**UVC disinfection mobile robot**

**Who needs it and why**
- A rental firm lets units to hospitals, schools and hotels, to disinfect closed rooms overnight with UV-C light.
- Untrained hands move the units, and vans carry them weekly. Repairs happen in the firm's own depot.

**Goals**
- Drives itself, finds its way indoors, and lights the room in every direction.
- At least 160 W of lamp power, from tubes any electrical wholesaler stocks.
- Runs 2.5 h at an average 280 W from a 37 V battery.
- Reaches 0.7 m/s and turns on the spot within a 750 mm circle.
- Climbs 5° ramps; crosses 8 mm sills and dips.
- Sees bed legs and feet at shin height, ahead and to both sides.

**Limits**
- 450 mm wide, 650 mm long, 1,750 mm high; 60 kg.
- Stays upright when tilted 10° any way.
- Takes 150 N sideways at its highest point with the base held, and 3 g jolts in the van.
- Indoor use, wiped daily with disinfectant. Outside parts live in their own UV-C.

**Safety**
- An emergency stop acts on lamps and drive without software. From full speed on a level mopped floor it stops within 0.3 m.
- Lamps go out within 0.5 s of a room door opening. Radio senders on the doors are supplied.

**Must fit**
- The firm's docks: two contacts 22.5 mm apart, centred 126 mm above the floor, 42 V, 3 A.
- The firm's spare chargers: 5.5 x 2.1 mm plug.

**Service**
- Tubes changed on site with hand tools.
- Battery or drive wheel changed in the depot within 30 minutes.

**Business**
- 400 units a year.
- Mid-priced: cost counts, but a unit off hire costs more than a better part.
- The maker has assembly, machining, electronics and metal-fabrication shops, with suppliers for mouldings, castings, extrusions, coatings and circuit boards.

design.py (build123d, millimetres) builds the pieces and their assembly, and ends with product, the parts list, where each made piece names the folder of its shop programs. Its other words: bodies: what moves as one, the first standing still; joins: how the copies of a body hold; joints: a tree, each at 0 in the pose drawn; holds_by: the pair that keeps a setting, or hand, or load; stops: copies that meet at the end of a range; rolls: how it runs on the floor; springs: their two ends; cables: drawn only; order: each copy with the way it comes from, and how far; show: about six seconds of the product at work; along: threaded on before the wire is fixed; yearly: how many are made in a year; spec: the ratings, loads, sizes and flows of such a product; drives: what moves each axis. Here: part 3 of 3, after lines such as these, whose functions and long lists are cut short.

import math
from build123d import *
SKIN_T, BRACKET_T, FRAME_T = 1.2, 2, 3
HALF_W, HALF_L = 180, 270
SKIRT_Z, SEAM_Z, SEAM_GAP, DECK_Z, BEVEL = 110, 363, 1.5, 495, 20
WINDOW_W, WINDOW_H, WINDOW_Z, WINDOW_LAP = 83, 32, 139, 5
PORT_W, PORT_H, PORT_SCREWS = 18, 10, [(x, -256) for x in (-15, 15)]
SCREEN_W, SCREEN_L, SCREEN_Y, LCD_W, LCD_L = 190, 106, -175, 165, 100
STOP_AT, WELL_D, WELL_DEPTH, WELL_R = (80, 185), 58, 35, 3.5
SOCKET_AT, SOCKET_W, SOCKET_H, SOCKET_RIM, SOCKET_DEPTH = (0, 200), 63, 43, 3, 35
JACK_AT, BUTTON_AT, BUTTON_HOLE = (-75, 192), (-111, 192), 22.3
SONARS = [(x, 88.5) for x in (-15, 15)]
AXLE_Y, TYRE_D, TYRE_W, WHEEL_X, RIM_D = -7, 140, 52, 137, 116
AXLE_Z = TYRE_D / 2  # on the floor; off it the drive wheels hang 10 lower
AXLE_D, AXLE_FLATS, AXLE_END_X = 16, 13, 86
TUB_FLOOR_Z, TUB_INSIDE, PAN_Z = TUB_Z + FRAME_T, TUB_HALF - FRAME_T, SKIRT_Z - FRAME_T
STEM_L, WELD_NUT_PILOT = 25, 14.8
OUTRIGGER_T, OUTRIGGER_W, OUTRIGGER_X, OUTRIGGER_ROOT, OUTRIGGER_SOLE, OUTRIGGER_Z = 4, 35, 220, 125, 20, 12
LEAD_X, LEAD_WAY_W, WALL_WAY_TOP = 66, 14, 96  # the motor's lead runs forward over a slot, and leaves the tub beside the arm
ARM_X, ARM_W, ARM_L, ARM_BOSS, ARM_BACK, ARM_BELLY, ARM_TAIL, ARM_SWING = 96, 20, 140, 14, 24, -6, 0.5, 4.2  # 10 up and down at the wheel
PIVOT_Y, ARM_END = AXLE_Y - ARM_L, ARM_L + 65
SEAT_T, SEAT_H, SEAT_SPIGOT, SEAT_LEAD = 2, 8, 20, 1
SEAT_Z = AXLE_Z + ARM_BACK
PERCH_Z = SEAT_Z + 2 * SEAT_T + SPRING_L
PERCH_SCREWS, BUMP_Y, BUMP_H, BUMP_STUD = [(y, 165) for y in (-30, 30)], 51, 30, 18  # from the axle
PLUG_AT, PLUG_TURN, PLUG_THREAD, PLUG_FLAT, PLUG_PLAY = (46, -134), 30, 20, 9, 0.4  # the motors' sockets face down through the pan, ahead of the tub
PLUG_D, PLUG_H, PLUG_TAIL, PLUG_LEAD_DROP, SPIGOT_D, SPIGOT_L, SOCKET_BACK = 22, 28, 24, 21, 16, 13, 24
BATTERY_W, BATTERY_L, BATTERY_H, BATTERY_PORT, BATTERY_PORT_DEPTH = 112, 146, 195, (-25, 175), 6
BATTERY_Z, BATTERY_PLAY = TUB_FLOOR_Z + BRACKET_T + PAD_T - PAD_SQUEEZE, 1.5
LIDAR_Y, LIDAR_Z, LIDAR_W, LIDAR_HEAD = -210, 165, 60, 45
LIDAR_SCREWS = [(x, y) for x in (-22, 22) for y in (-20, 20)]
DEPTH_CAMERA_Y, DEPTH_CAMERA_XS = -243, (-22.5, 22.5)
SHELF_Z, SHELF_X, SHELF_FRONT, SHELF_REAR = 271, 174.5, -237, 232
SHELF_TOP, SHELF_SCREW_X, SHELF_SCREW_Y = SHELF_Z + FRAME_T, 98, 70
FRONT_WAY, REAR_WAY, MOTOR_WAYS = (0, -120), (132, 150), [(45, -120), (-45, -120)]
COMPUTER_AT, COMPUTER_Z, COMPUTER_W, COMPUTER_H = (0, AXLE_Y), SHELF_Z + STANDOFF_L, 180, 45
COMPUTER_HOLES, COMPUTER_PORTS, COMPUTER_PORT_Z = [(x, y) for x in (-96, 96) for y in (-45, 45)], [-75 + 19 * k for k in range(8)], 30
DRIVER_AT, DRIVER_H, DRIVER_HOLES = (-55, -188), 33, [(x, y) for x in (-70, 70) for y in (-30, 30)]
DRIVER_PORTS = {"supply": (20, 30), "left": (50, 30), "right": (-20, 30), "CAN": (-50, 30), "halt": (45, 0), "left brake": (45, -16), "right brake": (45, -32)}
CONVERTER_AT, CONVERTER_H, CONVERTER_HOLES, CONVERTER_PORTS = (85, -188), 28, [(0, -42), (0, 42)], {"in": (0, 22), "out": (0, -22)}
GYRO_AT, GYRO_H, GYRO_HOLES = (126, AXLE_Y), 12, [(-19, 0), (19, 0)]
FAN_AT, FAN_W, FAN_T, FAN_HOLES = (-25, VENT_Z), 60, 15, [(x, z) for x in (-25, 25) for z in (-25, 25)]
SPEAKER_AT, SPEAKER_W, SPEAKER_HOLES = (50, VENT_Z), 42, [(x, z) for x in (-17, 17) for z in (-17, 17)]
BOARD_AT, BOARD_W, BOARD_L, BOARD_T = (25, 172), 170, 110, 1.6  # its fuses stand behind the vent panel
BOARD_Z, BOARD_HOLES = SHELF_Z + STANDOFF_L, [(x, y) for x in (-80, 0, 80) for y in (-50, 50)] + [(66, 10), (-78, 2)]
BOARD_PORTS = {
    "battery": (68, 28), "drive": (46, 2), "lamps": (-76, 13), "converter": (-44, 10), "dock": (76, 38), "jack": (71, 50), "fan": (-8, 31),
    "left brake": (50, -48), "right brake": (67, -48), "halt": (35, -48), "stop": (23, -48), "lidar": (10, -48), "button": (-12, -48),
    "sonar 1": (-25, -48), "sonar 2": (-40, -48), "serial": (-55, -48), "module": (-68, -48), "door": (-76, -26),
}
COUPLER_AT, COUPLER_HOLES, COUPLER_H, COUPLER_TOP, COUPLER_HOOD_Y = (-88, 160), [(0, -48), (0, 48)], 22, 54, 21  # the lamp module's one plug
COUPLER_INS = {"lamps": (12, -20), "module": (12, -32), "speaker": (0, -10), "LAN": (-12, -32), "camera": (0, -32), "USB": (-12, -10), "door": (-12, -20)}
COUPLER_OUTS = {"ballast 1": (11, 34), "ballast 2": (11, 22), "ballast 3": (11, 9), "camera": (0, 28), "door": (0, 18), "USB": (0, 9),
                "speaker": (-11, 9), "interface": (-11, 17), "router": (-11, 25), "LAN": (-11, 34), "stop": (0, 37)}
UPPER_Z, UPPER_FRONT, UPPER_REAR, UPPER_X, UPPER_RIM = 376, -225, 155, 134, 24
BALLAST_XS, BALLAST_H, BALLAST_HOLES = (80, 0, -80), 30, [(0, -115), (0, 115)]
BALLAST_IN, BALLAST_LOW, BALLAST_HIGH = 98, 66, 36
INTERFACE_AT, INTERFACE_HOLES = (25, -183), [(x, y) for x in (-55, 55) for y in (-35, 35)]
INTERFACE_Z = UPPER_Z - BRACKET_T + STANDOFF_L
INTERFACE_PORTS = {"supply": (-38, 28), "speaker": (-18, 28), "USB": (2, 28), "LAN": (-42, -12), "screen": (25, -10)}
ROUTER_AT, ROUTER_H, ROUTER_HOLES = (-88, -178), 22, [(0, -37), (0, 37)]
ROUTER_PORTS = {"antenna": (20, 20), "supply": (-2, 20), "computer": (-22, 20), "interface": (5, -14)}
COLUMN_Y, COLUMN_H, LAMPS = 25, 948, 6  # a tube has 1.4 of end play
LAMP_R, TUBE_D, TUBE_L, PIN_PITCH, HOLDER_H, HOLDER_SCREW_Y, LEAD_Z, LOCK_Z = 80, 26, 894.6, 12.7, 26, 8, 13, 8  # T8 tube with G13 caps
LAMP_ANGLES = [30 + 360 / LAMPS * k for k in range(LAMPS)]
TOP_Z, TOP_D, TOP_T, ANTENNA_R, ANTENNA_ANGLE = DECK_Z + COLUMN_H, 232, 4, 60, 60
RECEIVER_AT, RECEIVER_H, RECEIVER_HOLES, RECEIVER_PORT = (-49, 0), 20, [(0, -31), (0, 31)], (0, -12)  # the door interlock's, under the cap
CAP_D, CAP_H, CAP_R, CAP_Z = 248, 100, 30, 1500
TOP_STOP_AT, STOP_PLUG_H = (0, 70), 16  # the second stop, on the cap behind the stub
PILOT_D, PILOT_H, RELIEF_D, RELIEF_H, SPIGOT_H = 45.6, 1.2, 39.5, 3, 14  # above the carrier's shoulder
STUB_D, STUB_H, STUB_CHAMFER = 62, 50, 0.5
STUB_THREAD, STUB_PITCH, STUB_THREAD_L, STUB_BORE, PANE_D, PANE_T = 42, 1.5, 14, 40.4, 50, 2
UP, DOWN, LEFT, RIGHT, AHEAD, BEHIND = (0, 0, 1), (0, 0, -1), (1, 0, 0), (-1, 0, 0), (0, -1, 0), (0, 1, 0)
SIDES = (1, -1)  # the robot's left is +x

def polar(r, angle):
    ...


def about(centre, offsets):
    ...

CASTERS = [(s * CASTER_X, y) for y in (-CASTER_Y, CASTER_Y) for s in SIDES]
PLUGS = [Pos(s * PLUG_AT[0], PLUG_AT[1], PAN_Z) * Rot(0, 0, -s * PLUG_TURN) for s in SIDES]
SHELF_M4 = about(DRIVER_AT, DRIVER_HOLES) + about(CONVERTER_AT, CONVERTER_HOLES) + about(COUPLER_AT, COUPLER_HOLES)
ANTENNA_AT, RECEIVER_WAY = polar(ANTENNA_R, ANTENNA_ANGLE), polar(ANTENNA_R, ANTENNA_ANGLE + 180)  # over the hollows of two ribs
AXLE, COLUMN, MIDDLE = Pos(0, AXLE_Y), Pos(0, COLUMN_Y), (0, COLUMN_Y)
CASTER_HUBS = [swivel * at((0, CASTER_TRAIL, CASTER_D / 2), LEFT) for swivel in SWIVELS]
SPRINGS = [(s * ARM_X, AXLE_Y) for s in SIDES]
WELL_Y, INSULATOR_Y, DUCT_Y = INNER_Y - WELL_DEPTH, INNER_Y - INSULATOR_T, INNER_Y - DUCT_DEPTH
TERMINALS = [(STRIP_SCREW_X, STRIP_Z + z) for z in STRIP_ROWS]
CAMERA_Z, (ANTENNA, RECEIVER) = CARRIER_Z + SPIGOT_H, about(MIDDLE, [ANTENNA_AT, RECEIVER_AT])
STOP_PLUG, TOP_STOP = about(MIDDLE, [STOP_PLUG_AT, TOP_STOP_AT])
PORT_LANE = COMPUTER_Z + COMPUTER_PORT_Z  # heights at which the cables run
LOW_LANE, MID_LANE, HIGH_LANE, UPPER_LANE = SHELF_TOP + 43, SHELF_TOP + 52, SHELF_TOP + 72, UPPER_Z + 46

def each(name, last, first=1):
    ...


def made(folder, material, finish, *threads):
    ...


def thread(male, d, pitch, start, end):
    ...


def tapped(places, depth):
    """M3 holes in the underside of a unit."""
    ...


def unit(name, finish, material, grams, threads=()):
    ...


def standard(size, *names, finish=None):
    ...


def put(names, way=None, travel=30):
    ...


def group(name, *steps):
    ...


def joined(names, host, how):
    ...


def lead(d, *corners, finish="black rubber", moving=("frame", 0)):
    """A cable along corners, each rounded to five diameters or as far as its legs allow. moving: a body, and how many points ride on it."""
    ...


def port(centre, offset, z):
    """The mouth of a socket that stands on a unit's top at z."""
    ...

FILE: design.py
def on_board(name):
    return (*about(BOARD_AT, [BOARD_PORTS[name]])[0], BOARD_Z + BOARD_T)


def on_driver(name):
    return port(DRIVER_AT, DRIVER_PORTS[name], SHELF_TOP + DRIVER_H)


def on_converter(name):
    return port(CONVERTER_AT, CONVERTER_PORTS[name], SHELF_TOP + CONVERTER_H)


def on_router(name):
    return port(ROUTER_AT, ROUTER_PORTS[name], UPPER_Z + ROUTER_H)


def on_interface(name):
    return port(INTERFACE_AT, INTERFACE_PORTS[name], INTERFACE_Z + BOARD_T)


def on_ballast(x, y):
    return port((x, COLUMN_Y), (0, y), UPPER_Z + BALLAST_H)


def into_coupler(name):
    return (*about(COUPLER_AT, [COUPLER_INS[name]])[0], SHELF_TOP + COUPLER_H)


def from_coupler(name):
    return (*about(COUPLER_AT, [COUPLER_OUTS[name]])[0], SHELF_TOP + COUPLER_TOP)


def down_to(end, z):
    return [(*end[:2], z), end]


def up_from(start, z):
    return down_to(start, z)[::-1]


def arch(d, start, end, z, *via, finish="black rubber"):
    """Up from one socket to z, along via and down into another."""
    return lead(d, *up_from(start, z), *[(x, y, z) for x, y in via], *down_to(end, z), finish=finish)


def riser(way, offset, low, high):
    """Straight up through a grommet, offset from its middle."""
    return [(*about(way, [offset])[0], z) for z in (low, high)]


def into_computer(k, y, z):
    """Along the computer's side in a lane of its own, from y and z, and into its port k."""
    side, port_y = -COMPUTER_W / 2 + 2, COMPUTER_AT[1] + COMPUTER_PORTS[k]
    lane = side - 26 - 6 * (k if y < port_y else len(COMPUTER_PORTS) - 1 - k)
    return [(lane, y, z), (lane, port_y, PORT_LANE), (side, port_y, PORT_LANE)]


def motor_leads(k, name):
    """The motor's own lead leaves the hollow axle, and runs to its plug in a bow that takes up the arm's travel; the harness goes from the socket to the driver."""
    x, socket = SIDES[k] * LEAD_X, PLUGS[k]
    wall, tail = ((socket * Pos(0, y, -PLUG_LEAD_DROP)).position for y in ((LEAD_X - PLUG_AT[0]) / math.sin(math.radians(PLUG_TURN)), PLUG_TAIL))
    back = tuple((socket * Pos(0, 0, SOCKET_BACK)).position)
    return [lead(6, (SIDES[k] * AXLE_END_X, AXLE_Y, AXLE_Z), (x, AXLE_Y, AXLE_Z), (x, AXLE_Y - 55, WALL_WAY_TOP), wall, tail, moving=(f"{name} arm", 3)),
            lead(6, *up_from(back, back[2] + 40), *riser(MOTOR_WAYS[k], (0, 0), SHELF_Z - 50, HIGH_LANE), *down_to(on_driver(name), HIGH_LANE))]


def battery_lead():
    """From the battery's back, where a hand reaches its plug through the shelf, to the main switch."""
    x, y, z = BATTERY_PORT[0], AXLE_Y + BATTERY_L / 2 - BATTERY_PORT_DEPTH, BATTERY_Z + BATTERY_PORT[1]
    return lead(7, (x, y, z), (x, 125, z), (-12, 185, SOCKET_AT[1]), (-12, HALF_L - SOCKET_DEPTH, SOCKET_AT[1]), finish="red rubber")


def lamp_lead(angle, upper):
    """A holder's own lead. Its plug goes through the bare hole into the column, down through the deck and into the ballast under that lamp."""
    z, (x, y) = TOP_Z - LEAD_Z if upper else DECK_Z + LEAD_Z, polar(LAMP_R, angle)
    holder, inside, middle = about(MIDDLE, [polar(LAMP_R - TUBE_D / 2 + 4, angle), polar(40, angle), polar(5.5, angle) if upper else polar(10.5, angle + 22)])
    socket = on_ballast(min(BALLAST_XS, key=lambda b: abs(b - x)), math.copysign(BALLAST_HIGH if upper else BALLAST_LOW, y))
    out = DECK_Z - (40 if upper else 26)
    return lead(3, (*holder, z), (*inside, z), (*middle, z), (*middle, out), *down_to(socket, out), finish="white rubber")


def antenna_lead():
    """Down the column, round the lamps' leads and out beside them to the router."""
    (past, middle, aside), z = about(MIDDLE, [polar(35, 330), polar(10.5, 262), polar(70, 240)]), UPPER_LANE + 22
    return lead(3, (*ANTENNA, TOP_Z + TOP_T - 12), (*ANTENNA, TOP_Z - 100), (*past, DECK_Z + COLUMN_H / 2), (*middle, DECK_Z + 100), (*middle, DECK_Z - 20), (*aside, z),
                *down_to(on_router("antenna"), z))


def door_lead():
    """Four cores, for the receiver's supply and its contact: through the top plate, down the column and to the lamp module's plug."""
    (way, middle), start = about(MIDDLE, [RECEIVER_WAY, polar(10.5, 202)]), port(RECEIVER, RECEIVER_PORT, TOP_Z + TOP_T + RECEIVER_H)
    high, low = start[2] + 18, UPPER_LANE + 21
    return lead(4, *up_from(start, high), (*way, high), (*way, TOP_Z - 100), (*middle, DECK_Z + 100), (*middle, low), *down_to(from_coupler("door"), low), finish="yellow rubber")


def top_stop_leads():
    """In a loop under the cap, from its stop to the plug that parts; and from the socket down the column to the lamp module's plug."""
    (x, y), (plug_x, plug_y), middle = TOP_STOP, STOP_PLUG, about(MIDDLE, [polar(10.5, 142)])[0]
    top = TOP_Z + TOP_T
    loop = top + 28
    return [lead(3, (x - 10, y, loop), (x - 70, y, loop), (x - 70, plug_y, loop), (plug_x, plug_y, loop), (plug_x, plug_y, top + STOP_PLUG_H), finish="yellow rubber"),
            lead(3, (plug_x, plug_y, top - 12), (plug_x, plug_y, TOP_Z - 100), (*middle, DECK_Z + 100), (*middle, DECK_Z - 33),
                 *down_to(from_coupler("stop"), UPPER_LANE + 27), finish="yellow rubber")]


def rear_lead(d, name, offset, height, *start, finish="black rubber", pin=0):
    """From a fitting in the rear panel, up through the shelf to the power board; a single core ends pin off the socket's middle."""
    x, y, z = on_board(name)
    return lead(d, *start, *riser(REAR_WAY, offset, start[-1][2], height), *down_to((x, y + pin, z), height), finish=finish)


def along_computer(d, name, end, z, lane, turn_y=None, finish="black rubber"):
    """From the power board, past the computer's left side, to a unit in front."""
    return arch(d, on_board(name), end, z, (lane, 92), (lane, turn_y or end[1]), finish=finish)


def along_ballasts(d, name, end, z, turn_y, finish="black rubber"):
    """From the lamp module's plug to a unit at the front of the ballast shelf."""
    return arch(d, from_coupler(name), end, z, (from_coupler(name)[0], turn_y), finish=finish)


def from_panel(place, y, turn_y):
    return [(place[0], y, place[1]), (place[0], turn_y, place[1])]


STEEL, STRUCTURAL, ALUMINIUM, SHEET_ALUMINIUM = "steel DC01", "mild steel S235", "aluminium 6061-T6", "aluminium 5052-H32"
WHITE, BLACK = "#f4f4f4 paint", "#1c1c1c paint"
HUB = "5.5 inch hub servo motor 36 V 150 W, 3.5 N m rated, 7 N m peak, with tyre, 1024-line encoder, Hall sensors and thermistor"
CASTER = "70 mm swivel caster with M12 x 25 stem, 60 kg"
STOP = "22 mm emergency stop button, twist release, normally closed, 3 A"

WHEEL_NAMES, CASTER_NAMES = ("left", "right"), ("front left", "front right", "rear left", "rear right")
SHELL = ["Left panel-1", "Right panel-1"]
SHELF_NUTS = each("Foot nut", 4) + each("Strap nut", 2) + each("Unit nut", len(SHELF_M4)) + each("Board standoff", len(BOARD_HOLES)) + each("Computer standoff", 4)


def stator(k):
    return [f"Motor {name}-{k}" for name in ("axle", "stator", "winding", "encoder")] + each("Motor bearing inner ring", 2 * k, 2 * k - 1)


def rotor(k):
    return [f"Motor {name}-{k}" for name in ("rotor", "magnets", "cover")] + [f"Tyre-{k}"] + each("Motor bearing outer ring", 2 * k, 2 * k - 1)


def pair(name, k):
    return each(name, 2 * k, 2 * k - 1)


def arm_steps(k, out, back):
    """The arm goes in tail first, between its lugs and through the tub's front wall."""
    return [
        group(f"arm {k}", put(f"Swing arm-{k}"), put(f"Pivot bush-{2 * k - 1}", LEFT), put(f"Pivot bush-{2 * k}", RIGHT), put(f"Pivot sleeve-{k}", out)),
        put(f"@arm {k}", AHEAD, 330), put(f"Pivot bolt-{k}", out, 120), put(f"Pivot nut-{k}", back, 12),
        put(f"Spring seat-{k}", UP, 180), put(f"Seat screw-{k}", UP, 180), put(f"Spring-{k}", UP, 180),
        group(f"perch {k}", put(f"Spring bracket-{k}"), put(f"Seat nut-{k}", UP), put(f"Spring seat-{k + 2}", DOWN), put(f"Seat screw-{k + 2}", DOWN),
              put(f"Bump stop-{k}", DOWN), put(f"Bump stop nut-{k}", UP)),
        {"put": [f"@perch {k}"], "path": [[0, 0, 55], [110 * out[0], 0, 0]]}, put(pair("Bracket screw", k), out),
        nutted(f"side plate {k}", f"Side plate-{k}", pair("Side plate nut", k), UP), put(f"@side plate {k}", out), put(pair("Side plate screw", k), DOWN),
    ]


def wheel_steps(k):
    return [put(stator(k) + rotor(k), DOWN, 150), put(f"Axle clamp-{k}", DOWN), put(pair("Clamp screw", k), DOWN, 40), put(f"Motor plug-{k}", DOWN, 70)]


def nutted(name, host, nuts, way):
    """A piece whose clinch nuts are pressed before it is fitted."""
    return group(name, put(host), put(nuts, way))


def grommet_step(k, angle, way):
    """It is laid round the lead between holder and column, and pushed into its hole."""
    return {"put": [f"Lead grommet-{k}"], "path": [[*polar(6, angle), 0], [0, 0, 50 * way[2]], [*polar(60, angle), 0]]}


def lamp_steps(k, angle):
    out, axis = [*polar(1, angle), 0], [*about(MIDDLE, [polar(LAMP_R, angle)])[0], DECK_Z]
    return [{**put(f"UV lamp-{k}", out, 60), "turn": {"at": axis, "axis": UP, "angle": 90}}, put(f"Lock screw-{k}", out)]


product = {
    "name": "UV-C disinfection mobile robot",
    "yearly": 400,
    "pieces": {
        "Chassis pan": made("chassis_pan", STRUCTURAL, BLACK),
        "Upright": made("upright", STRUCTURAL, BLACK),
        "Pivot lug": made("pivot_lug", STRUCTURAL, BLACK),
        "Battery tray": made("battery_tray", STEEL, BLACK),
        "Caster pad": made("caster_pad", STRUCTURAL, BLACK),
        "Outrigger": made("outrigger", STRUCTURAL, BLACK),
        "Dock channel": made("dock_channel", STEEL, BLACK),
        "Side plate": made("side_plate", STEEL, BLACK),
        "Swing arm": made("swing_arm", ALUMINIUM, "#1c1c1c aluminium"),
        "Axle clamp": made("axle_clamp", ALUMINIUM, "aluminium"),
        "Pivot sleeve": made("pivot_sleeve", "stainless steel 303", "stainless steel"),
        "Spring seat": made("spring_seat", ALUMINIUM, "aluminium"),
        "Spring": made("spring", "spring steel", "blackened steel"),
        "Spring bracket": made("spring_bracket", STRUCTURAL, "zinc steel"),
        "Battery strap": made("battery_strap", STRUCTURAL, "zinc steel"),
        "Battery pad": made("battery_pad", "foam", "black foam"),
        "Lidar bracket": made("lidar_bracket", STEEL, "zinc steel"),
        "Left panel": made("left_panel", STEEL, WHITE),
        "Right panel": made("right_panel", STEEL, WHITE),
        "Rear panel": made("rear_panel", STEEL, WHITE),
        "Brow": made("brow", STEEL, WHITE),
        "Nose": made("nose", STEEL, WHITE),
        "Nose top": made("nose_top", STEEL, WHITE),
        "Slot wall": made("slot_wall", STEEL, WHITE),
        "Stop well": made("stop_well", STEEL, WHITE),
        "Vent frame": made("vent_frame", STEEL, WHITE),
        "Vent panel": made("vent_panel", STEEL, WHITE),
        "Fan duct": made("fan_duct", STEEL, WHITE),
        "Ledge": made("ledge", STEEL, WHITE),
        "Nose window": made("nose_window", "acrylic", "black plastic"),  # black, but clear to infrared
        "Insulator": made("insulator", "acetal (POM)", "black plastic"),
        "Charging strip": made("charging_strip", "brass C360", "brass"),
        "Equipment shelf": made("equipment_shelf", STRUCTURAL, "zinc steel"),
        "Power board": made("power_board", "FR4", "green plastic"),
        "Deck support": made("deck_support", STEEL, BLACK),
        "Deck brace": made("deck_brace", STEEL, BLACK),
        "Ballast shelf": made("ballast_shelf", SHEET_ALUMINIUM, "aluminium"),
        "Hood": made("hood", STEEL, WHITE),
        "Column seat": made("column_seat", STEEL, BLACK),
        "Seat beam": made("seat_beam", STEEL, BLACK),
        "Column": made("column", "aluminium 6063-T6", "#ececec aluminium"),
        "Top plate": made("top_plate", SHEET_ALUMINIUM, "aluminium"),
        "Cap carrier": made("cap_carrier", ALUMINIUM, "aluminium", thread(True, STUB_THREAD, STUB_PITCH, [0, 0, PILOT_H + RELIEF_H], [0, 0, SPIGOT_H])),
        "Cap": made("cap", "ASA", WHITE),
        "Stub": made("stub", ALUMINIUM, WHITE, thread(False, STUB_THREAD, STUB_PITCH, [0, 0, 0], [0, 0, STUB_THREAD_L])),
        "Camera window": made("camera_window", "acrylic", "clear"),
        "Motor axle": unit(HUB, "steel", "steel", 110),
        "Motor stator": unit(HUB, "steel", "steel", 600),
        "Motor winding": unit(HUB, "copper", "copper", 380),
        "Motor encoder": unit(HUB, "green plastic", "FR4", 20),
        "Motor bearing inner ring": unit(HUB, "steel", "steel", 13),
        "Motor bearing outer ring": unit(HUB, "steel", "steel", 26),
        "Motor rotor": unit(HUB, BLACK, "aluminium", 430),
        "Motor magnets": unit(HUB, "nickel", "steel", 310),
        "Motor cover": unit(HUB, BLACK, "aluminium", 115),
        "Tyre": unit(HUB, "black rubber", "rubber", 290),
        "Motor plug": unit("keyed angled push-pull plug, 3 x 20 A and 9 signals, IP65", "black plastic", "PA6", 14),
        "Motor socket": unit("keyed push-pull panel socket M20, 3 x 20 A and 9 signals, IP65", "black plastic", "PA6", 14, [thread(True, PLUG_THREAD, 1, [0, 0, 0], [0, 0, 12])]),
        "Socket nut": unit("panel nut M20x1", "nickel", "brass", 5, [thread(False, PLUG_THREAD, 1, [0, 0, 0], [0, 0, 4])]),
        "Pivot nut": unit("flange locknut DIN 6926 M8", "blackened steel", "steel", 7, [thread(False, 8, 1.25, [0, 0, 0], [0, 0, 7])]),
        "Module plug": unit("keyed modular plug and socket with latches: 4 x 16 A, Ethernet, 2 x USB and 8 signals", "grey plastic", "PA6", 120),
        "Caster nut": unit("weld nut DIN 929 M12", BLACK, "mild steel S235", 14, [thread(False, 12, 1.75, [0, 0, -0.8], [0, 0, 9.2])]),
        "Caster stem": unit(CASTER, BLACK, "steel", 110, [thread(True, 12, 1.75, [0, 0, PAN_Z], [0, 0, PAN_Z + STEM_L])]),
        "Caster fork": unit(CASTER, BLACK, "steel", 230),
        "Caster wheel": unit(CASTER, "black rubber", "rubber", 90),
        "UV lamp": unit("UV-C germicidal tube lamp T8 30 W, G13", "#8ff8ff plastic", "glass", 135),
        "Lampholder": unit("G13 lampholder 250 V 2 A, twist lock with contact clips, a lockable rotor, and a PTFE lead with keyed plug", "white plastic", "ceramic", 24,
                           tapped([(0, s * HOLDER_SCREW_Y) for s in SIDES], 9) + [thread(False, 4, 0.7, [TUBE_D / 2, 0, LOCK_Z], [TUBE_D / 2 - 6, 0, LOCK_Z])]),
        "Ballast": unit("electronic ballast for two 30 W tubes, 30 to 44 V DC", "aluminium", "aluminium", 320),
        "Battery": unit("lithium-ion battery pack 37 V 20.8 Ah with 30 A protection board, thermistor, XT60 socket and lifting loops", "#2458b0 plastic", "PVC", 7000),
        "Lidar": unit("lidar 905 nm, 270 degrees, 20 m, 12 V 3 W", "black plastic", "PC", 250, tapped(LIDAR_SCREWS, 8)),
        "Depth camera": unit("USB depth camera 5 V 2 W", "dark grey paint", "aluminium", 75, tapped([(x, 0) for x in DEPTH_CAMERA_XS], 6)),
        "Top camera": unit("USB camera 5 megapixel 5 V 1 W", "black plastic", "aluminium", 40),
        "Ultrasonic sensor": unit("ultrasonic sensor M18 5 V", "white plastic", "ABS", 14, [thread(True, 18, 1, [0, 0, 0], [0, 0, -22])]),
        "Sensor nut": unit("panel nut M18x1", "white plastic", "PA6", 1, [thread(False, 18, 1, [0, 0, 0], [0, 0, 4])]),
        "Touchscreen": unit("7 inch IPS touchscreen 1024 x 600 with cover glass, 2 W", "#08080a plastic", "glass", 200),
        "Computer": unit("fanless mini-ITX computer with disk and CAN, 12 V 25 W", "dark grey paint", "aluminium", 1300),
        "Interface board": unit("quad-core interface board 12 V 4 W", "green plastic", "FR4", 80),
        "Motor driver": unit("two-channel hub servo driver 24 to 48 V, 15 A rated and 30 A peak a channel, CAN, quick-stop input", BLACK, "aluminium", 430),
        "Converter": unit("DC converter 18 to 72 V in, 12 V 5 A out", "aluminium", "aluminium", 220),
        "Router": unit("4G and Wi-Fi router 12 V 3 W", "dark grey paint", "steel", 170),
        "Antenna": unit("puck antenna for 4G and Wi-Fi, M12", "black plastic", "ABS", 40, [thread(True, 12, 1, [0, 0, 0], [0, 0, -12])]),
        "Stop plug": unit("M12 panel socket with pull-apart plug, 2 x 3 A", "black plastic", "PA6", 12, [thread(True, 12, 1, [0, 0, 0], [0, 0, -12])]),
        "Door receiver": unit("radio door interlock receiver 12 V 1 W, built-in antenna, monitored link, normally open contact 1 A", "grey plastic", "ABS", 45),
        "Gyro": unit("USB gyro module 5 V", "#b02020 paint", "aluminium", 25),
        "Fan": unit("fan 60 x 15, 12 V 2 W", "black plastic", "PBT", 35),
        "Speaker": unit("speaker 4 ohm 3 W", "black paint", "steel", 35),
        "Service port": unit("micro USB panel socket", "black plastic", "PVC", 6),
        "Stop switch": unit(STOP, "black plastic", "PA6", 30, [thread(True, 22, 1, [0, 0, 0], [0, 0, -12])]),
        "Stop button": unit(STOP, "#c8202c plastic", "PA6", 8),
        "Power button": unit("22 mm push button 48 V 1 A", "#e8e8e8 plastic", "aluminium", 25, [thread(True, 22, 1, [0, 0, 0], [0, 0, -14])]),
        "Button nut": unit("panel nut M22x1", "nickel", "brass", 5, [thread(False, 22, 1, [0, 0, 0], [0, 0, 4])]),
        "Power socket": unit("snap-in power socket with main switch 60 V DC 25 A", "#18181a plastic", "PA6", 60),
        "Ring terminal": unit("ring terminal M4, 1.5 mm2", "tin", "copper", 1),
        "Weld stud": unit("weld stud M4x16", "copper", "mild steel S235", 2, [thread(True, 4, 0.7, [0, 0, 2], [0, 0, 16])]),
        "Pivot bush": unit("flanged polymer plain bearing 16 x 18 x 9", "dark grey plastic", "PA6", 1),
        "Bump stop": unit("rubber buffer 20 x 30 with M6 x 18 stud", "black rubber", "rubber", 22, [thread(True, 6, 1, [0, 0, 0], [0, 0, -BUMP_STUD])]),
        "Grommet": unit("push-in grommet for a 32 hole in a wall of 3", "black rubber", "rubber", 3),
        "Lead grommet": unit("split push-in grommet for an 18 hole", "black rubber", "silicone", 1),
        **{name: unit("split push-in grommet for an 18 hole in a wall of 4", "black rubber", "rubber", 2) for name in ("Camera grommet", "Receiver grommet")},
        **standard("FOOT 20x10", "Droop stop"),
        **standard("JACK 5.5x2.1", "Charging jack", finish="nickel"),
        **standard("CLINCH M3", "Port nut", "Vent nut", "Speaker nut"),
        **standard("CLINCH M4", "Shell nut", "Ballast nut", "Side plate nut", "Lidar bracket nut", "Unit nut", "Fan nut"),
        **standard("CLINCH M5", "Seat nut", "Strap nut", "Foot nut", "Ledge nut"),
        **standard("CLINCH M6", "Shelf nut", "Bracket nut", "Bevel nut"),
        **standard("STANDOFF M3x10", "Board standoff", "Interface standoff"),
        **standard("STANDOFF M4x10", "Computer standoff"),
        **standard("STUD M4x12", "Hanger stud"),
        **standard("ISO10511 M4", "Insulator nut", "Hanger nut"),
        **standard("ISO7040 M6", "Bump stop nut"),
        **standard("DIN137 M4", "Terminal washer"),
        **standard("ISO4035 M8x1", "Jack nut"),
        **standard("ISO4035 M12x1", "Antenna nut", "Stop plug nut"),
        **standard("ISO4026 M4x5", "Lock screw", finish="blackened steel"),
        **standard("ISO7380 M3x5", "Vent screw", finish="blackened steel"),
        **standard("ISO7380 M3x6", "Depth camera screw", "Port screw", "Gyro screw", "Board screw", "Interface screw", "Speaker screw", "Receiver screw"),
        **standard("ISO7380 M3x8", "Lidar screw", "Camera screw"),
        **standard("ISO7380 M3x10", "Holder screw"),
        **standard("ISO7380 M4x8", "Shell screw", "Ballast screw", "Lidar bracket screw", "Unit screw", "Computer screw", "Side plate screw", finish="blackened steel"),
        **standard("ISO7380 M4x12", "Carrier screw"),
        **standard("ISO7380 M4x20", "Fan screw"),
        **standard("ISO7380 M5x10", "Strap screw"),
        **standard("ISO7380 M5x12", "Foot screw"),
        **standard("ISO7380 M6x12", "Bracket screw", "Shelf screw"),
        **standard("ISO7380 M6x10", "Bevel screw", finish="blackened steel"),
        **standard("ISO7380 M8x40", "Pivot bolt", finish="blackened steel"),  # 20 N m
        **standard("ISO4762 M4x10", "Strip screw"),
        **standard("ISO4762 M4x12", "Terminal screw"),
        **standard("ISO4762 M5x16", "Seat screw"),
        **standard("ISO4762 M6x16", "Column screw", "Top screw"),
        **standard("ISO4762 M6x25", "Clamp screw"),  # 6 N m
    },
    "bodies": {
        "frame": ["Chassis pan-1"],
        **{f"{side} arm": [f"Swing arm-{k}", f"Axle clamp-{k}", f"Spring seat-{k}", f"Seat screw-{k}", *pair("Pivot bush", k), *pair("Clamp screw", k), *stator(k)]
           for k, side in enumerate(WHEEL_NAMES, 1)},
        **{f"{side} wheel": rotor(k) for k, side in enumerate(WHEEL_NAMES, 1)},
        **{f"{name} fork": [f"Caster fork-{k}"] for k, name in enumerate(CASTER_NAMES, 1)},
        **{f"{name} roller": [f"Caster wheel-{k}"] for k, name in enumerate(CASTER_NAMES, 1)},
    },
    "joins": [
        # Chassis: MIG on uprights, lugs, pads and outriggers, the four lugs on one jig bar with spacers; tray and channel are spot welded, the nuts projection welded
        *joined([*each("Upright", 2), *each("Pivot lug", 4), *each("Caster pad", 4), *each("Outrigger", 4), "Battery tray-1", "Dock channel-1"], "Chassis pan-1", "weld"),
        *[join for k in range(1, 5) for join in joined([f"Caster nut-{k}", f"Upright-{2 - k % 2}"], f"Caster pad-{k}", "weld")],
        *joined(each("Lidar bracket nut", 4), "Chassis pan-1", "press"),
        # Shell: TIG seams, ground flush; vent frame and ledges are spot welded, the studs are shot on, and the duct is tacked to its panel
        *[join for side in SHELL for join in joined(["Rear panel-1", "Brow-1", "Nose-1", "Nose top-1"], side, "weld")],
        *joined(["Nose-1", "Slot wall-1"], "Nose top-1", "weld"), ["Slot wall-1", "Brow-1", "weld"],
        *joined(["Vent frame-1", "Stop well-1", *each("Weld stud", 4)], "Rear panel-1", "weld"), ["Fan duct-1", "Vent panel-1", "weld"],
        # Upper frame and column seat: spot welds
        *joined(each("Deck support", 2), "Deck brace-1", "weld"), *joined(each("Seat beam", 3), "Column seat-1", "weld"),
        *joined(each("Shelf nut", 2), "Upright-2", "press"), *joined(each("Shelf nut", 4, 3), "Upright-1", "press"),
        *[join for k in (1, 2) for join in [
            *joined(pair("Bracket nut", k), f"Upright-{k}", "press"),
            *joined(pair("Pivot bush", k), f"Swing arm-{k}", "press"),
            *joined(each("Shell nut", 4 * k, 4 * k - 3), SHELL[k - 1], "press"),
            *joined(each("Bevel nut", 3 * k, 3 * k - 2), f"Deck support-{k}", "press"),
            *joined(pair("Ledge", k), SHELL[k - 1], "weld"),
            *joined(pair("Side plate nut", k), f"Side plate-{k}", "press"),
            [f"Seat nut-{k}", f"Spring bracket-{k}", "press"],
            [f"Motor plug-{k}", f"Motor socket-{k}", "snap"],
        ]],
        *[[f"Ledge nut-{k}", f"Ledge-{k}", "press"] for k in range(1, 5)],
        *joined(each("Fan nut", 4) + each("Speaker nut", 4), "Fan duct-1", "press"), *joined(each("Hanger stud", 4), "Column seat-1", "press"),
        *joined(each("Port nut", 2), "Brow-1", "press"), *joined(each("Vent nut", 4), "Vent frame-1", "press"),
        *joined(SHELF_NUTS, "Equipment shelf-1", "press"),
        *joined(each("Ballast nut", 8) + each("Interface standoff", 4), "Ballast shelf-1", "press"),
        *joined(each("Grommet", 4), "Equipment shelf-1", "snap"), ["Grommet-5", "Column seat-1", "snap"],
        *joined(each("Lead grommet", 2 * LAMPS), "Column-1", "snap"), *joined(["Camera grommet-1", "Receiver grommet-1"], "Top plate-1", "snap"),
        # Stops and pads are self-adhesive; windows and screen lie on a film tape that is drawn without thickness
        *joined(each("Droop stop", 2), "Chassis pan-1", "glue"),
        *joined(each("Battery pad", 2), "Battery tray-1", "glue"), ["Battery pad-3", "Battery strap-1", "glue"],
        ["Nose window-1", "Nose-1", "glue"], ["Camera window-1", "Stub-1", "glue"], ["Touchscreen-1", "Column seat-1", "glue"],
        ["Power socket-1", "Rear panel-1", "snap"],
        *[[f"UV lamp-{k}", f"Lampholder-{k + end}", "snap"] for k in range(1, LAMPS + 1) for end in (0, LAMPS)],
    ],
    "joints": [
        *[joint for side, s in zip(WHEEL_NAMES, SIDES) for joint in (
            {"name": f"{side} suspension", "type": "hinge", "on": "frame", "moves": f"{side} arm", "at": [s * ARM_X, PIVOT_Y, AXLE_Z], "axis": LEFT,
             "range": [-ARM_SWING, ARM_SWING], "holds_by": "load"},  # the wheel droops into a dip in the floor
            {"name": f"{side} drive", "type": "hinge", "on": f"{side} arm", "moves": f"{side} wheel", "at": [s * WHEEL_X, AXLE_Y, AXLE_Z], "axis": LEFT})],
        *[joint for name, (x, y), hub in zip(CASTER_NAMES, CASTERS, CASTER_HUBS) for joint in (
            {"name": f"{name} swivel", "type": "hinge", "on": "frame", "moves": f"{name} fork", "at": [x, y, PAN_Z - 6], "axis": UP},
            {"name": f"{name} caster", "type": "hinge", "on": f"{name} fork", "moves": f"{name} roller", "at": list(hub.position), "axis": LEFT})],
    ],
    "stops": [{"joint": f"{side} suspension", "at": end, "between": [f"Swing arm-{k}", f"{stop}-{k}"]}
              for k, side in enumerate(WHEEL_NAMES, 1) for end, stop in ((ARM_SWING, "Bump stop"), (-ARM_SWING, "Droop stop"))],
    "springs": [{"copy": f"Spring-{k}", "from": [f"{side} arm", [*place, SEAT_Z + SEAT_T]], "to": ["frame", [*place, PERCH_Z - SEAT_T]]}
                for k, (side, place) in enumerate(zip(WHEEL_NAMES, SPRINGS), 1)],
    "drives": [{"joint": f"{side} drive", "by": [f"Motor stator-{k}", f"Motor rotor-{k}"], "rated": 3.5, "peak": 7, "speed": 655, "brake": False}  # 0.8 m/s
               for k, side in enumerate(WHEEL_NAMES, 1)],
    "rolls": {"along": AHEAD, "wheels": [[f"{side} drive", f"Tyre-{k}"] for k, side in enumerate(WHEEL_NAMES, 1)]
              + [[f"{name} caster", f"Caster wheel-{k}"] for k, name in enumerate(CASTER_NAMES, 1)]},
    # Rails
    #   37 V (42 V charged), 20 A: battery, main switch in the power socket, 20 A fuse on the power board. Each branch has a blade fuse and a MOSFET that starts it softly.
    #   37 V drive, 8.6 A at peak torque and full speed on a flat battery: 15 A fuse, 16 A relay, motor driver, which is set to ramps of 0.5 m/s2;
    #     each motor's lead has three phases (17 A peak), encoder, Halls and thermistor.
    #   37 V lamps, 5.4 A, and 6.7 A on a flat battery: 10 A fuse, 8 A relay with two poles in series, module plug, three ballasts; each tube has a two-core lead at each end.
    #   12 V, 5 A: 5 A fuse, converter, computer. The computer's USB feeds both cameras and the gyro; it reaches the driver by CAN and the power board by a USB serial lead with 5 V levels.
    #   12 V, 3 A: the same fuse, the power board's regulator; relay coils, fan, lidar, door receiver, router and interface board, which serves screen, speaker and service port.
    #   5 V, 0.5 A: the power board's controller and both ultrasonic sensors. The power button starts the 5 A branch, and the controller holds it on
    #     until the button is pressed again or the battery is low; off, the robot draws nothing and still charges.
    #   42 V, 3 A in: dock strips and jack, each through a diode; the main switch must be on. No mains comes aboard.
    # The two stops' closed contacts, in series, feed both relay coils and the driver's quick-stop input. Either one, opened, drops the lamps at once; the driver brakes in 0.4 s
    #   (0.6 s on a mopped floor), and the drive relay, which a capacitor holds, drops after 0.9 s. The controller turns both MOSFETs off too,
    #   and reads each load back before every start.
    # The motors have no mechanical brake: the driver holds them, and whenever it has no supply two relays short their phases. The robot can then be pushed slowly.
    # The lamps are lit by radio from outside the closed room, after a spoken warning. The door receiver's contact lies in the lamp relay's coil, behind the stops'.
    #   It is closed only while the sender on every door of the room reports it shut: an opened door or a lost link puts the lamps out within 0.3 s,
    #   without software, and they stay out until they are started anew. The senders, like the dock, belong to the room.
    # On the power board, the sockets of battery, drive, lamps, converter, stop, quick stop, door and button each take a plug that fits no other.
    "cables": [
        battery_lead(),
        rear_lead(7, "battery", (0, 2), HIGH_LANE, *from_panel((12, SOCKET_AT[1]), HALF_L - SOCKET_DEPTH, REAR_WAY[1] + 2), finish="red rubber"),
        rear_lead(4, "stop", (-9, -4), MID_LANE + 7, *from_panel(STOP_AT, WELL_Y - 40, REAR_WAY[1] - 6), finish="yellow rubber"),
        rear_lead(3.5, "button", (-5, -9), MID_LANE + 11, (BUTTON_AT[0], HALF_L - 32, BUTTON_AT[1]), (BUTTON_AT[0], 200, BUTTON_AT[1]), (-40, 135, 178)),
        rear_lead(4, "jack", (4, 10), MID_LANE + 5, *from_panel(JACK_AT, HALF_L - 13, 220), (JACK_AT[0], 180, 172)),
        *[rear_lead(2.5, "dock", offset, HIGH_LANE + 4 - 5 * k, (x - 15, INSULATOR_Y - 2, z), (-4, INSULATOR_Y - 2, z), (-4, 215, z + 6), (40, 180 + 6 * k, 158 + 4 * k), finish=finish, pin=4 * k - 2)
          for k, ((x, z), offset, finish) in enumerate(zip(TERMINALS, [(10, 1), (9, 6)], ["black rubber", "red rubber"]))],
        *[rear_lead(3.5, f"sonar {k}", offset, MID_LANE + 11 + 4 * k, *from_panel(place, HALF_L - 22, 225), (place[0], 225, 140 + 12 * k), (place[0], 160 - 10 * k, 175 - 5 * k))
          for k, (place, offset) in enumerate(zip(SONARS, [(1, -6), (7, -8)]), 1)],
        along_computer(7, "drive", on_driver("supply"), HIGH_LANE + 11, 136, -125, finish="red rubber"),
        along_computer(4, "converter", on_converter("in"), HIGH_LANE + 4.5, 120, -125, finish="red rubber"),
        along_computer(3, "halt", on_driver("halt"), MID_LANE, 107, finish="yellow rubber"),
        *[along_computer(4.5, f"{name} brake", on_driver(f"{name} brake"), MID_LANE + 1, 113 + 6 * k) for k, name in enumerate(WHEEL_NAMES)],
        *[cable for k, name in enumerate(WHEEL_NAMES) for cable in motor_leads(k, name)],
        lead(4, *up_from(on_converter("out"), MID_LANE + 10), *into_computer(0, -185, MID_LANE + 10)),
        lead(4.5, *from_panel((-12, LIDAR_Z + 18), LIDAR_Y + LIDAR_W / 2, -158), *riser(FRONT_WAY, (-6, 4), 200, PORT_LANE - 6), *into_computer(1, -104, PORT_LANE - 6), finish="blue rubber"),
        lead(3.5, *from_panel((12, LIDAR_Z + 18), LIDAR_Y + LIDAR_W / 2, -158), *riser(FRONT_WAY, (6, 4), 200, LOW_LANE), (101, -102, LOW_LANE), (101, 88, LOW_LANE), *down_to(on_board("lidar"), LOW_LANE)),
        lead(4, *from_panel((0, WINDOW_Z), DEPTH_CAMERA_Y, -160), *riser(FRONT_WAY, (0, -6), 150, PORT_LANE), *into_computer(2, -136, PORT_LANE)),
        lead(3.5, *up_from(on_driver("CAN"), MID_LANE + 14), *into_computer(3, -140, MID_LANE + 14)),
        lead(3.5, *up_from(port(GYRO_AT, (0, 0), SHELF_TOP + GYRO_H), MID_LANE + 15), *into_computer(4, -45, MID_LANE + 15)),
        lead(3.5, *up_from(on_board("serial"), PORT_LANE - 6), *into_computer(5, 80, PORT_LANE - 6)),
        lead(4.5, *up_from(into_coupler("LAN"), LOW_LANE), *into_computer(6, 90, LOW_LANE), finish="blue rubber"),
        lead(4, *up_from(into_coupler("camera"), LOW_LANE), *into_computer(7, 85, LOW_LANE)),
        arch(5, on_board("lamps"), into_coupler("lamps"), MID_LANE, finish="red rubber"),
        arch(3.5, on_board("module"), into_coupler("module"), LOW_LANE),
        arch(4, on_board("door"), into_coupler("door"), MID_LANE + 8, finish="yellow rubber"),  # six cores: two serve the stop on the cap
        lead(3, (0, 22 - HALF_L, SEAM_Z + PORT_H / 2), (0, -234, SEAM_Z + PORT_H / 2), (-150, -234, HIGH_LANE), (-150, 150, HIGH_LANE), *down_to(into_coupler("USB"), HIGH_LANE)),
        # The fan's and the speaker's leads lie in loops, so that the vent panel can be laid aside
        arch(2.5, (FAN_AT[0], DUCT_Y - FAN_T / 2, FAN_AT[1] + FAN_W / 2), on_board("fan"), HIGH_LANE + 6, (-120, DUCT_Y - FAN_T / 2), (-120, 224), (-20, 224)),
        arch(2.5, (SPEAKER_AT[0], DUCT_Y - 12, SPEAKER_AT[1] + 11), into_coupler("speaker"), HIGH_LANE + 16, (140, DUCT_Y - 12), (140, 224), (-20, 224), (-55, 150)),
        # In the lamp module
        *[arch(4.5, from_coupler(f"ballast {k}"), on_ballast(x, BALLAST_IN), UPPER_LANE + 8, finish="red rubber") for k, x in enumerate(BALLAST_XS, 1)],
        along_ballasts(3, "USB", on_interface("USB"), UPPER_LANE, -102),
        along_ballasts(2.5, "speaker", on_interface("speaker"), UPPER_LANE, -110),
        along_ballasts(3.5, "interface", on_interface("supply"), UPPER_LANE + 5, -120),
        along_ballasts(3.5, "router", on_router("supply"), UPPER_LANE + 10, -125),
        along_ballasts(4.5, "LAN", on_router("computer"), UPPER_LANE + 16, -120, finish="blue rubber"),
        lead(4, (*MIDDLE, CAMERA_Z), (*MIDDLE, UPPER_LANE + 15), *down_to(from_coupler("camera"), UPPER_LANE + 15)),
        antenna_lead(),
        door_lead(),
        *top_stop_leads(),
        arch(4.5, on_router("interface"), on_interface("LAN"), UPPER_LANE + 4, finish="blue rubber"),
        arch(1.5, on_interface("screen"), (0, SCREEN_Y + 20, DECK_Z - SKIN_T - 6), DECK_Z - 45, finish="white rubber"),
        *[lamp_lead(angle, upper) for upper in (False, True) for angle in LAMP_ANGLES],
    ],
    "order": [
        put("Chassis pan-1"), put([*each("Lidar bracket nut", 4), "Battery tray-1"], UP, 100),
        group("upright 1", put("Upright-1"), put(each("Shelf nut", 4, 3), DOWN), put(pair("Bracket nut", 1), RIGHT)),
        group("upright 2", put("Upright-2"), put(each("Shelf nut", 2), DOWN), put(pair("Bracket nut", 2), LEFT)),
        put(each("Outrigger", 4), DOWN, 60), put(each("Pivot lug", 4), DOWN, 70), put("@upright 1", UP, 100), put("@upright 2", UP, 100), put("Dock channel-1", DOWN, 80),
        *[step for k in range(1, 5) for step in (nutted(f"caster pad {k}", f"Caster pad-{k}", f"Caster nut-{k}", UP), put(f"@caster pad {k}", UP, 60))],
        put(each("Droop stop", 2) + each("Battery pad", 2), UP, 240),
        *arm_steps(1, LEFT, RIGHT), *arm_steps(2, RIGHT, LEFT), put(each("Motor socket", 2), DOWN, 100), put(each("Socket nut", 2), UP, 40),
        *[put([f"Caster {part}-{k}" for part in ("stem", "fork", "wheel")], DOWN, 40) for k in range(1, 5)],
        nutted("vent frame", "Vent frame-1", each("Vent nut", 4), AHEAD), nutted("brow", "Brow-1", each("Port nut", 2), DOWN),
        *[nutted(f"ledge {k}", f"Ledge-{k}", f"Ledge nut-{k}", DOWN) for k in range(1, 5)],
        group("left panel", put("Left panel-1"), put(each("Shell nut", 4), UP), put("@ledge 1", RIGHT), put("@ledge 2", RIGHT)),
        group("right panel", put("Right panel-1"), put(each("Shell nut", 8, 5), UP), put("@ledge 3", LEFT), put("@ledge 4", LEFT)),
        group("rear", put("Rear panel-1"), put("@vent frame", AHEAD), put(["Stop well-1", *each("Weld stud", 4)], AHEAD)),
        group("shell", put("Nose top-1"), put("Slot wall-1", UP, 60), put("Nose-1", AHEAD), put("@brow", UP),
              put("@left panel", LEFT), put("@right panel", RIGHT), put("@rear", BEHIND, 50),
              put("Nose window-1", BEHIND), put("Service port-1", UP), put(each("Port screw", 2), UP),
              put(["Stop switch-1", "Stop button-1"], BEHIND, 80), put(["Power button-1", "Power socket-1", "Charging jack-1", *each("Ultrasonic sensor", 2)], BEHIND, 50),
              put([*each("Button nut", 2), "Jack nut-1", *each("Sensor nut", 2)], AHEAD, 50), put("Insulator-1", AHEAD), put(each("Insulator nut", 4), AHEAD),
              put(each("Charging strip", 2), BEHIND), put(each("Ring terminal", 2), AHEAD), put(each("Terminal washer", 2), AHEAD),
              put(each("Terminal screw", 2) + each("Strip screw", 2), AHEAD)),
        put("@shell", UP, 220), put(each("Shell screw", 8), DOWN),
        group("shelf", put("Equipment shelf-1"), put(SHELF_NUTS, DOWN), put(each("Grommet", 4), UP),
              put(["Motor driver-1", "Converter-1", "Gyro-1", "Power board-1", "Module plug-1"], UP, 80),
              put(each("Unit screw", len(SHELF_M4)) + each("Gyro screw", 2) + each("Board screw", len(BOARD_HOLES)), UP)),
        put("@shelf", UP, 120), put(each("Shelf screw", 4), UP),
        nutted("support 1", "Deck support-1", each("Bevel nut", 3), (-1, 0, -1)), nutted("support 2", "Deck support-2", each("Bevel nut", 6, 4), (1, 0, -1)),
        group("upper frame", put("Deck brace-1"), put("@support 1", LEFT, 50), put("@support 2", RIGHT, 50)),
        put("@upper frame", UP, 120), put(each("Foot screw", 8), UP),
        # The battery is lowered by its loops on to the chassis floor; it is changed from above, with the robot on its wheels
        put("Battery-1", UP, 450), group("strap", put("Battery strap-1"), put("Battery pad-3", DOWN)), put("@strap", UP, 60), put(each("Strap screw", 2), UP),
        put("Computer-1", UP, 220), put(each("Computer screw", 4), UP),
        group("seat", put("Column seat-1"), put(each("Hanger stud", 4), UP), put(each("Seat beam", 3), DOWN)),
        group("ballasts", put("Ballast shelf-1"), put(each("Ballast nut", 8) + each("Interface standoff", 4), DOWN),
              put([*each("Ballast", 3), "Router-1", "Interface board-1"], UP, 140), put(each("Ballast screw", 8) + each("Interface screw", 4), UP)),
        group("top", put("Top plate-1"), put(["Cap carrier-1", "Antenna-1", "Stop plug-1", "Door receiver-1"], UP), put([*each("Carrier screw", 4), "Antenna nut-1", "Stop plug nut-1"], DOWN), put("Top camera-1", UP),
              put(["Camera grommet-1", "Receiver grommet-1", *each("Lampholder", 2 * LAMPS, LAMPS + 1)], DOWN),
              put(each("Holder screw", 4 * LAMPS, 2 * LAMPS + 1) + each("Camera screw", 2) + each("Receiver screw", 2), UP)),
        # The upper leads are dropped through the column while its foot is open
        group("column", put("Column-1"), put("@top", UP, 40), put(each("Top screw", 4), UP), *[grommet_step(k + LAMPS, a, DOWN) for k, a in enumerate(LAMP_ANGLES, 1)]),
        group("lamp module", put("Hood-1"), put("@seat", DOWN, 140), put("Grommet-5", UP), put("@column", UP), put(each("Column screw", LAMPS), DOWN),
              *[put(f"Lampholder-{k}", (*polar(1, a), 0)) for k, a in enumerate(LAMP_ANGLES, 1)], put(each("Holder screw", 2 * LAMPS), DOWN),
              *[grommet_step(k, a, UP) for k, a in enumerate(LAMP_ANGLES, 1)], put("Touchscreen-1", UP), put("@ballasts", DOWN, 140), put(each("Hanger nut", 4), DOWN)),
        # The lamp module hangs on one plug, behind the vent panel; lifted off, it stands on the hood's rim
        put("@lamp module", UP, 140), put(each("Bevel screw", 3), (1, 0, 1)), put(each("Bevel screw", 6, 4), (-1, 0, 1)),
        *[step for k, a in enumerate(LAMP_ANGLES, 1) for step in lamp_steps(k, a)],
        group("cap", put("Cap-1"), put(["Stop switch-2", "Stop button-2"], UP, 60), put("Button nut-3", DOWN, 50)), put("@cap", UP, 160), group("stub", put("Stub-1"), put("Camera window-1", UP)), put("@stub", UP, 60),
        nutted("duct", "Fan duct-1", each("Fan nut", 4) + each("Speaker nut", 4), BEHIND),
        group("vent", put("Vent panel-1"), put("@duct", AHEAD), put(["Fan-1", "Speaker-1"], AHEAD), put(each("Fan screw", 4) + each("Speaker screw", 4), AHEAD)),
        put("@vent", BEHIND, 50), put(each("Vent screw", 4), BEHIND),
        # Wheels and lidar go in from below, and are changed so with the robot on trestles; a motor's plug is mated in the open, under the pan
        *wheel_steps(1), *wheel_steps(2),
        group("lidar", put("Lidar bracket-1"), put("Lidar-1", UP), put(each("Lidar screw", 4), DOWN), put("Depth camera-1", AHEAD), put(each("Depth camera screw", 2), BEHIND)),
        put("@lidar", DOWN, 220), put(each("Lidar bracket screw", 4), DOWN),
    ],
    "show": [
        {"move": {"rear left swivel": 180, "rear right swivel": -180}, "seconds": 0.8},
        {"move": {"roll": 450}, "seconds": 1.5},
        {"light": True, "seconds": 0.8},
        {"move": {"roll": 900}, "seconds": 1.5},
        {"move": {"left suspension": 4, "right suspension": 4}, "seconds": 0.5},
        {"move": {"left suspension": 0, "right suspension": 0}, "seconds": 0.5},
        {"move": {"roll": 1200}, "seconds": 1},
    ],
    "spec": {"size": [2 * OUTRIGGER_X, 2 * HALF_L, CAP_Z + STUB_H], "grams": 58000, "volts": 37, "watts": 280, "run_hours": 2.5},
}
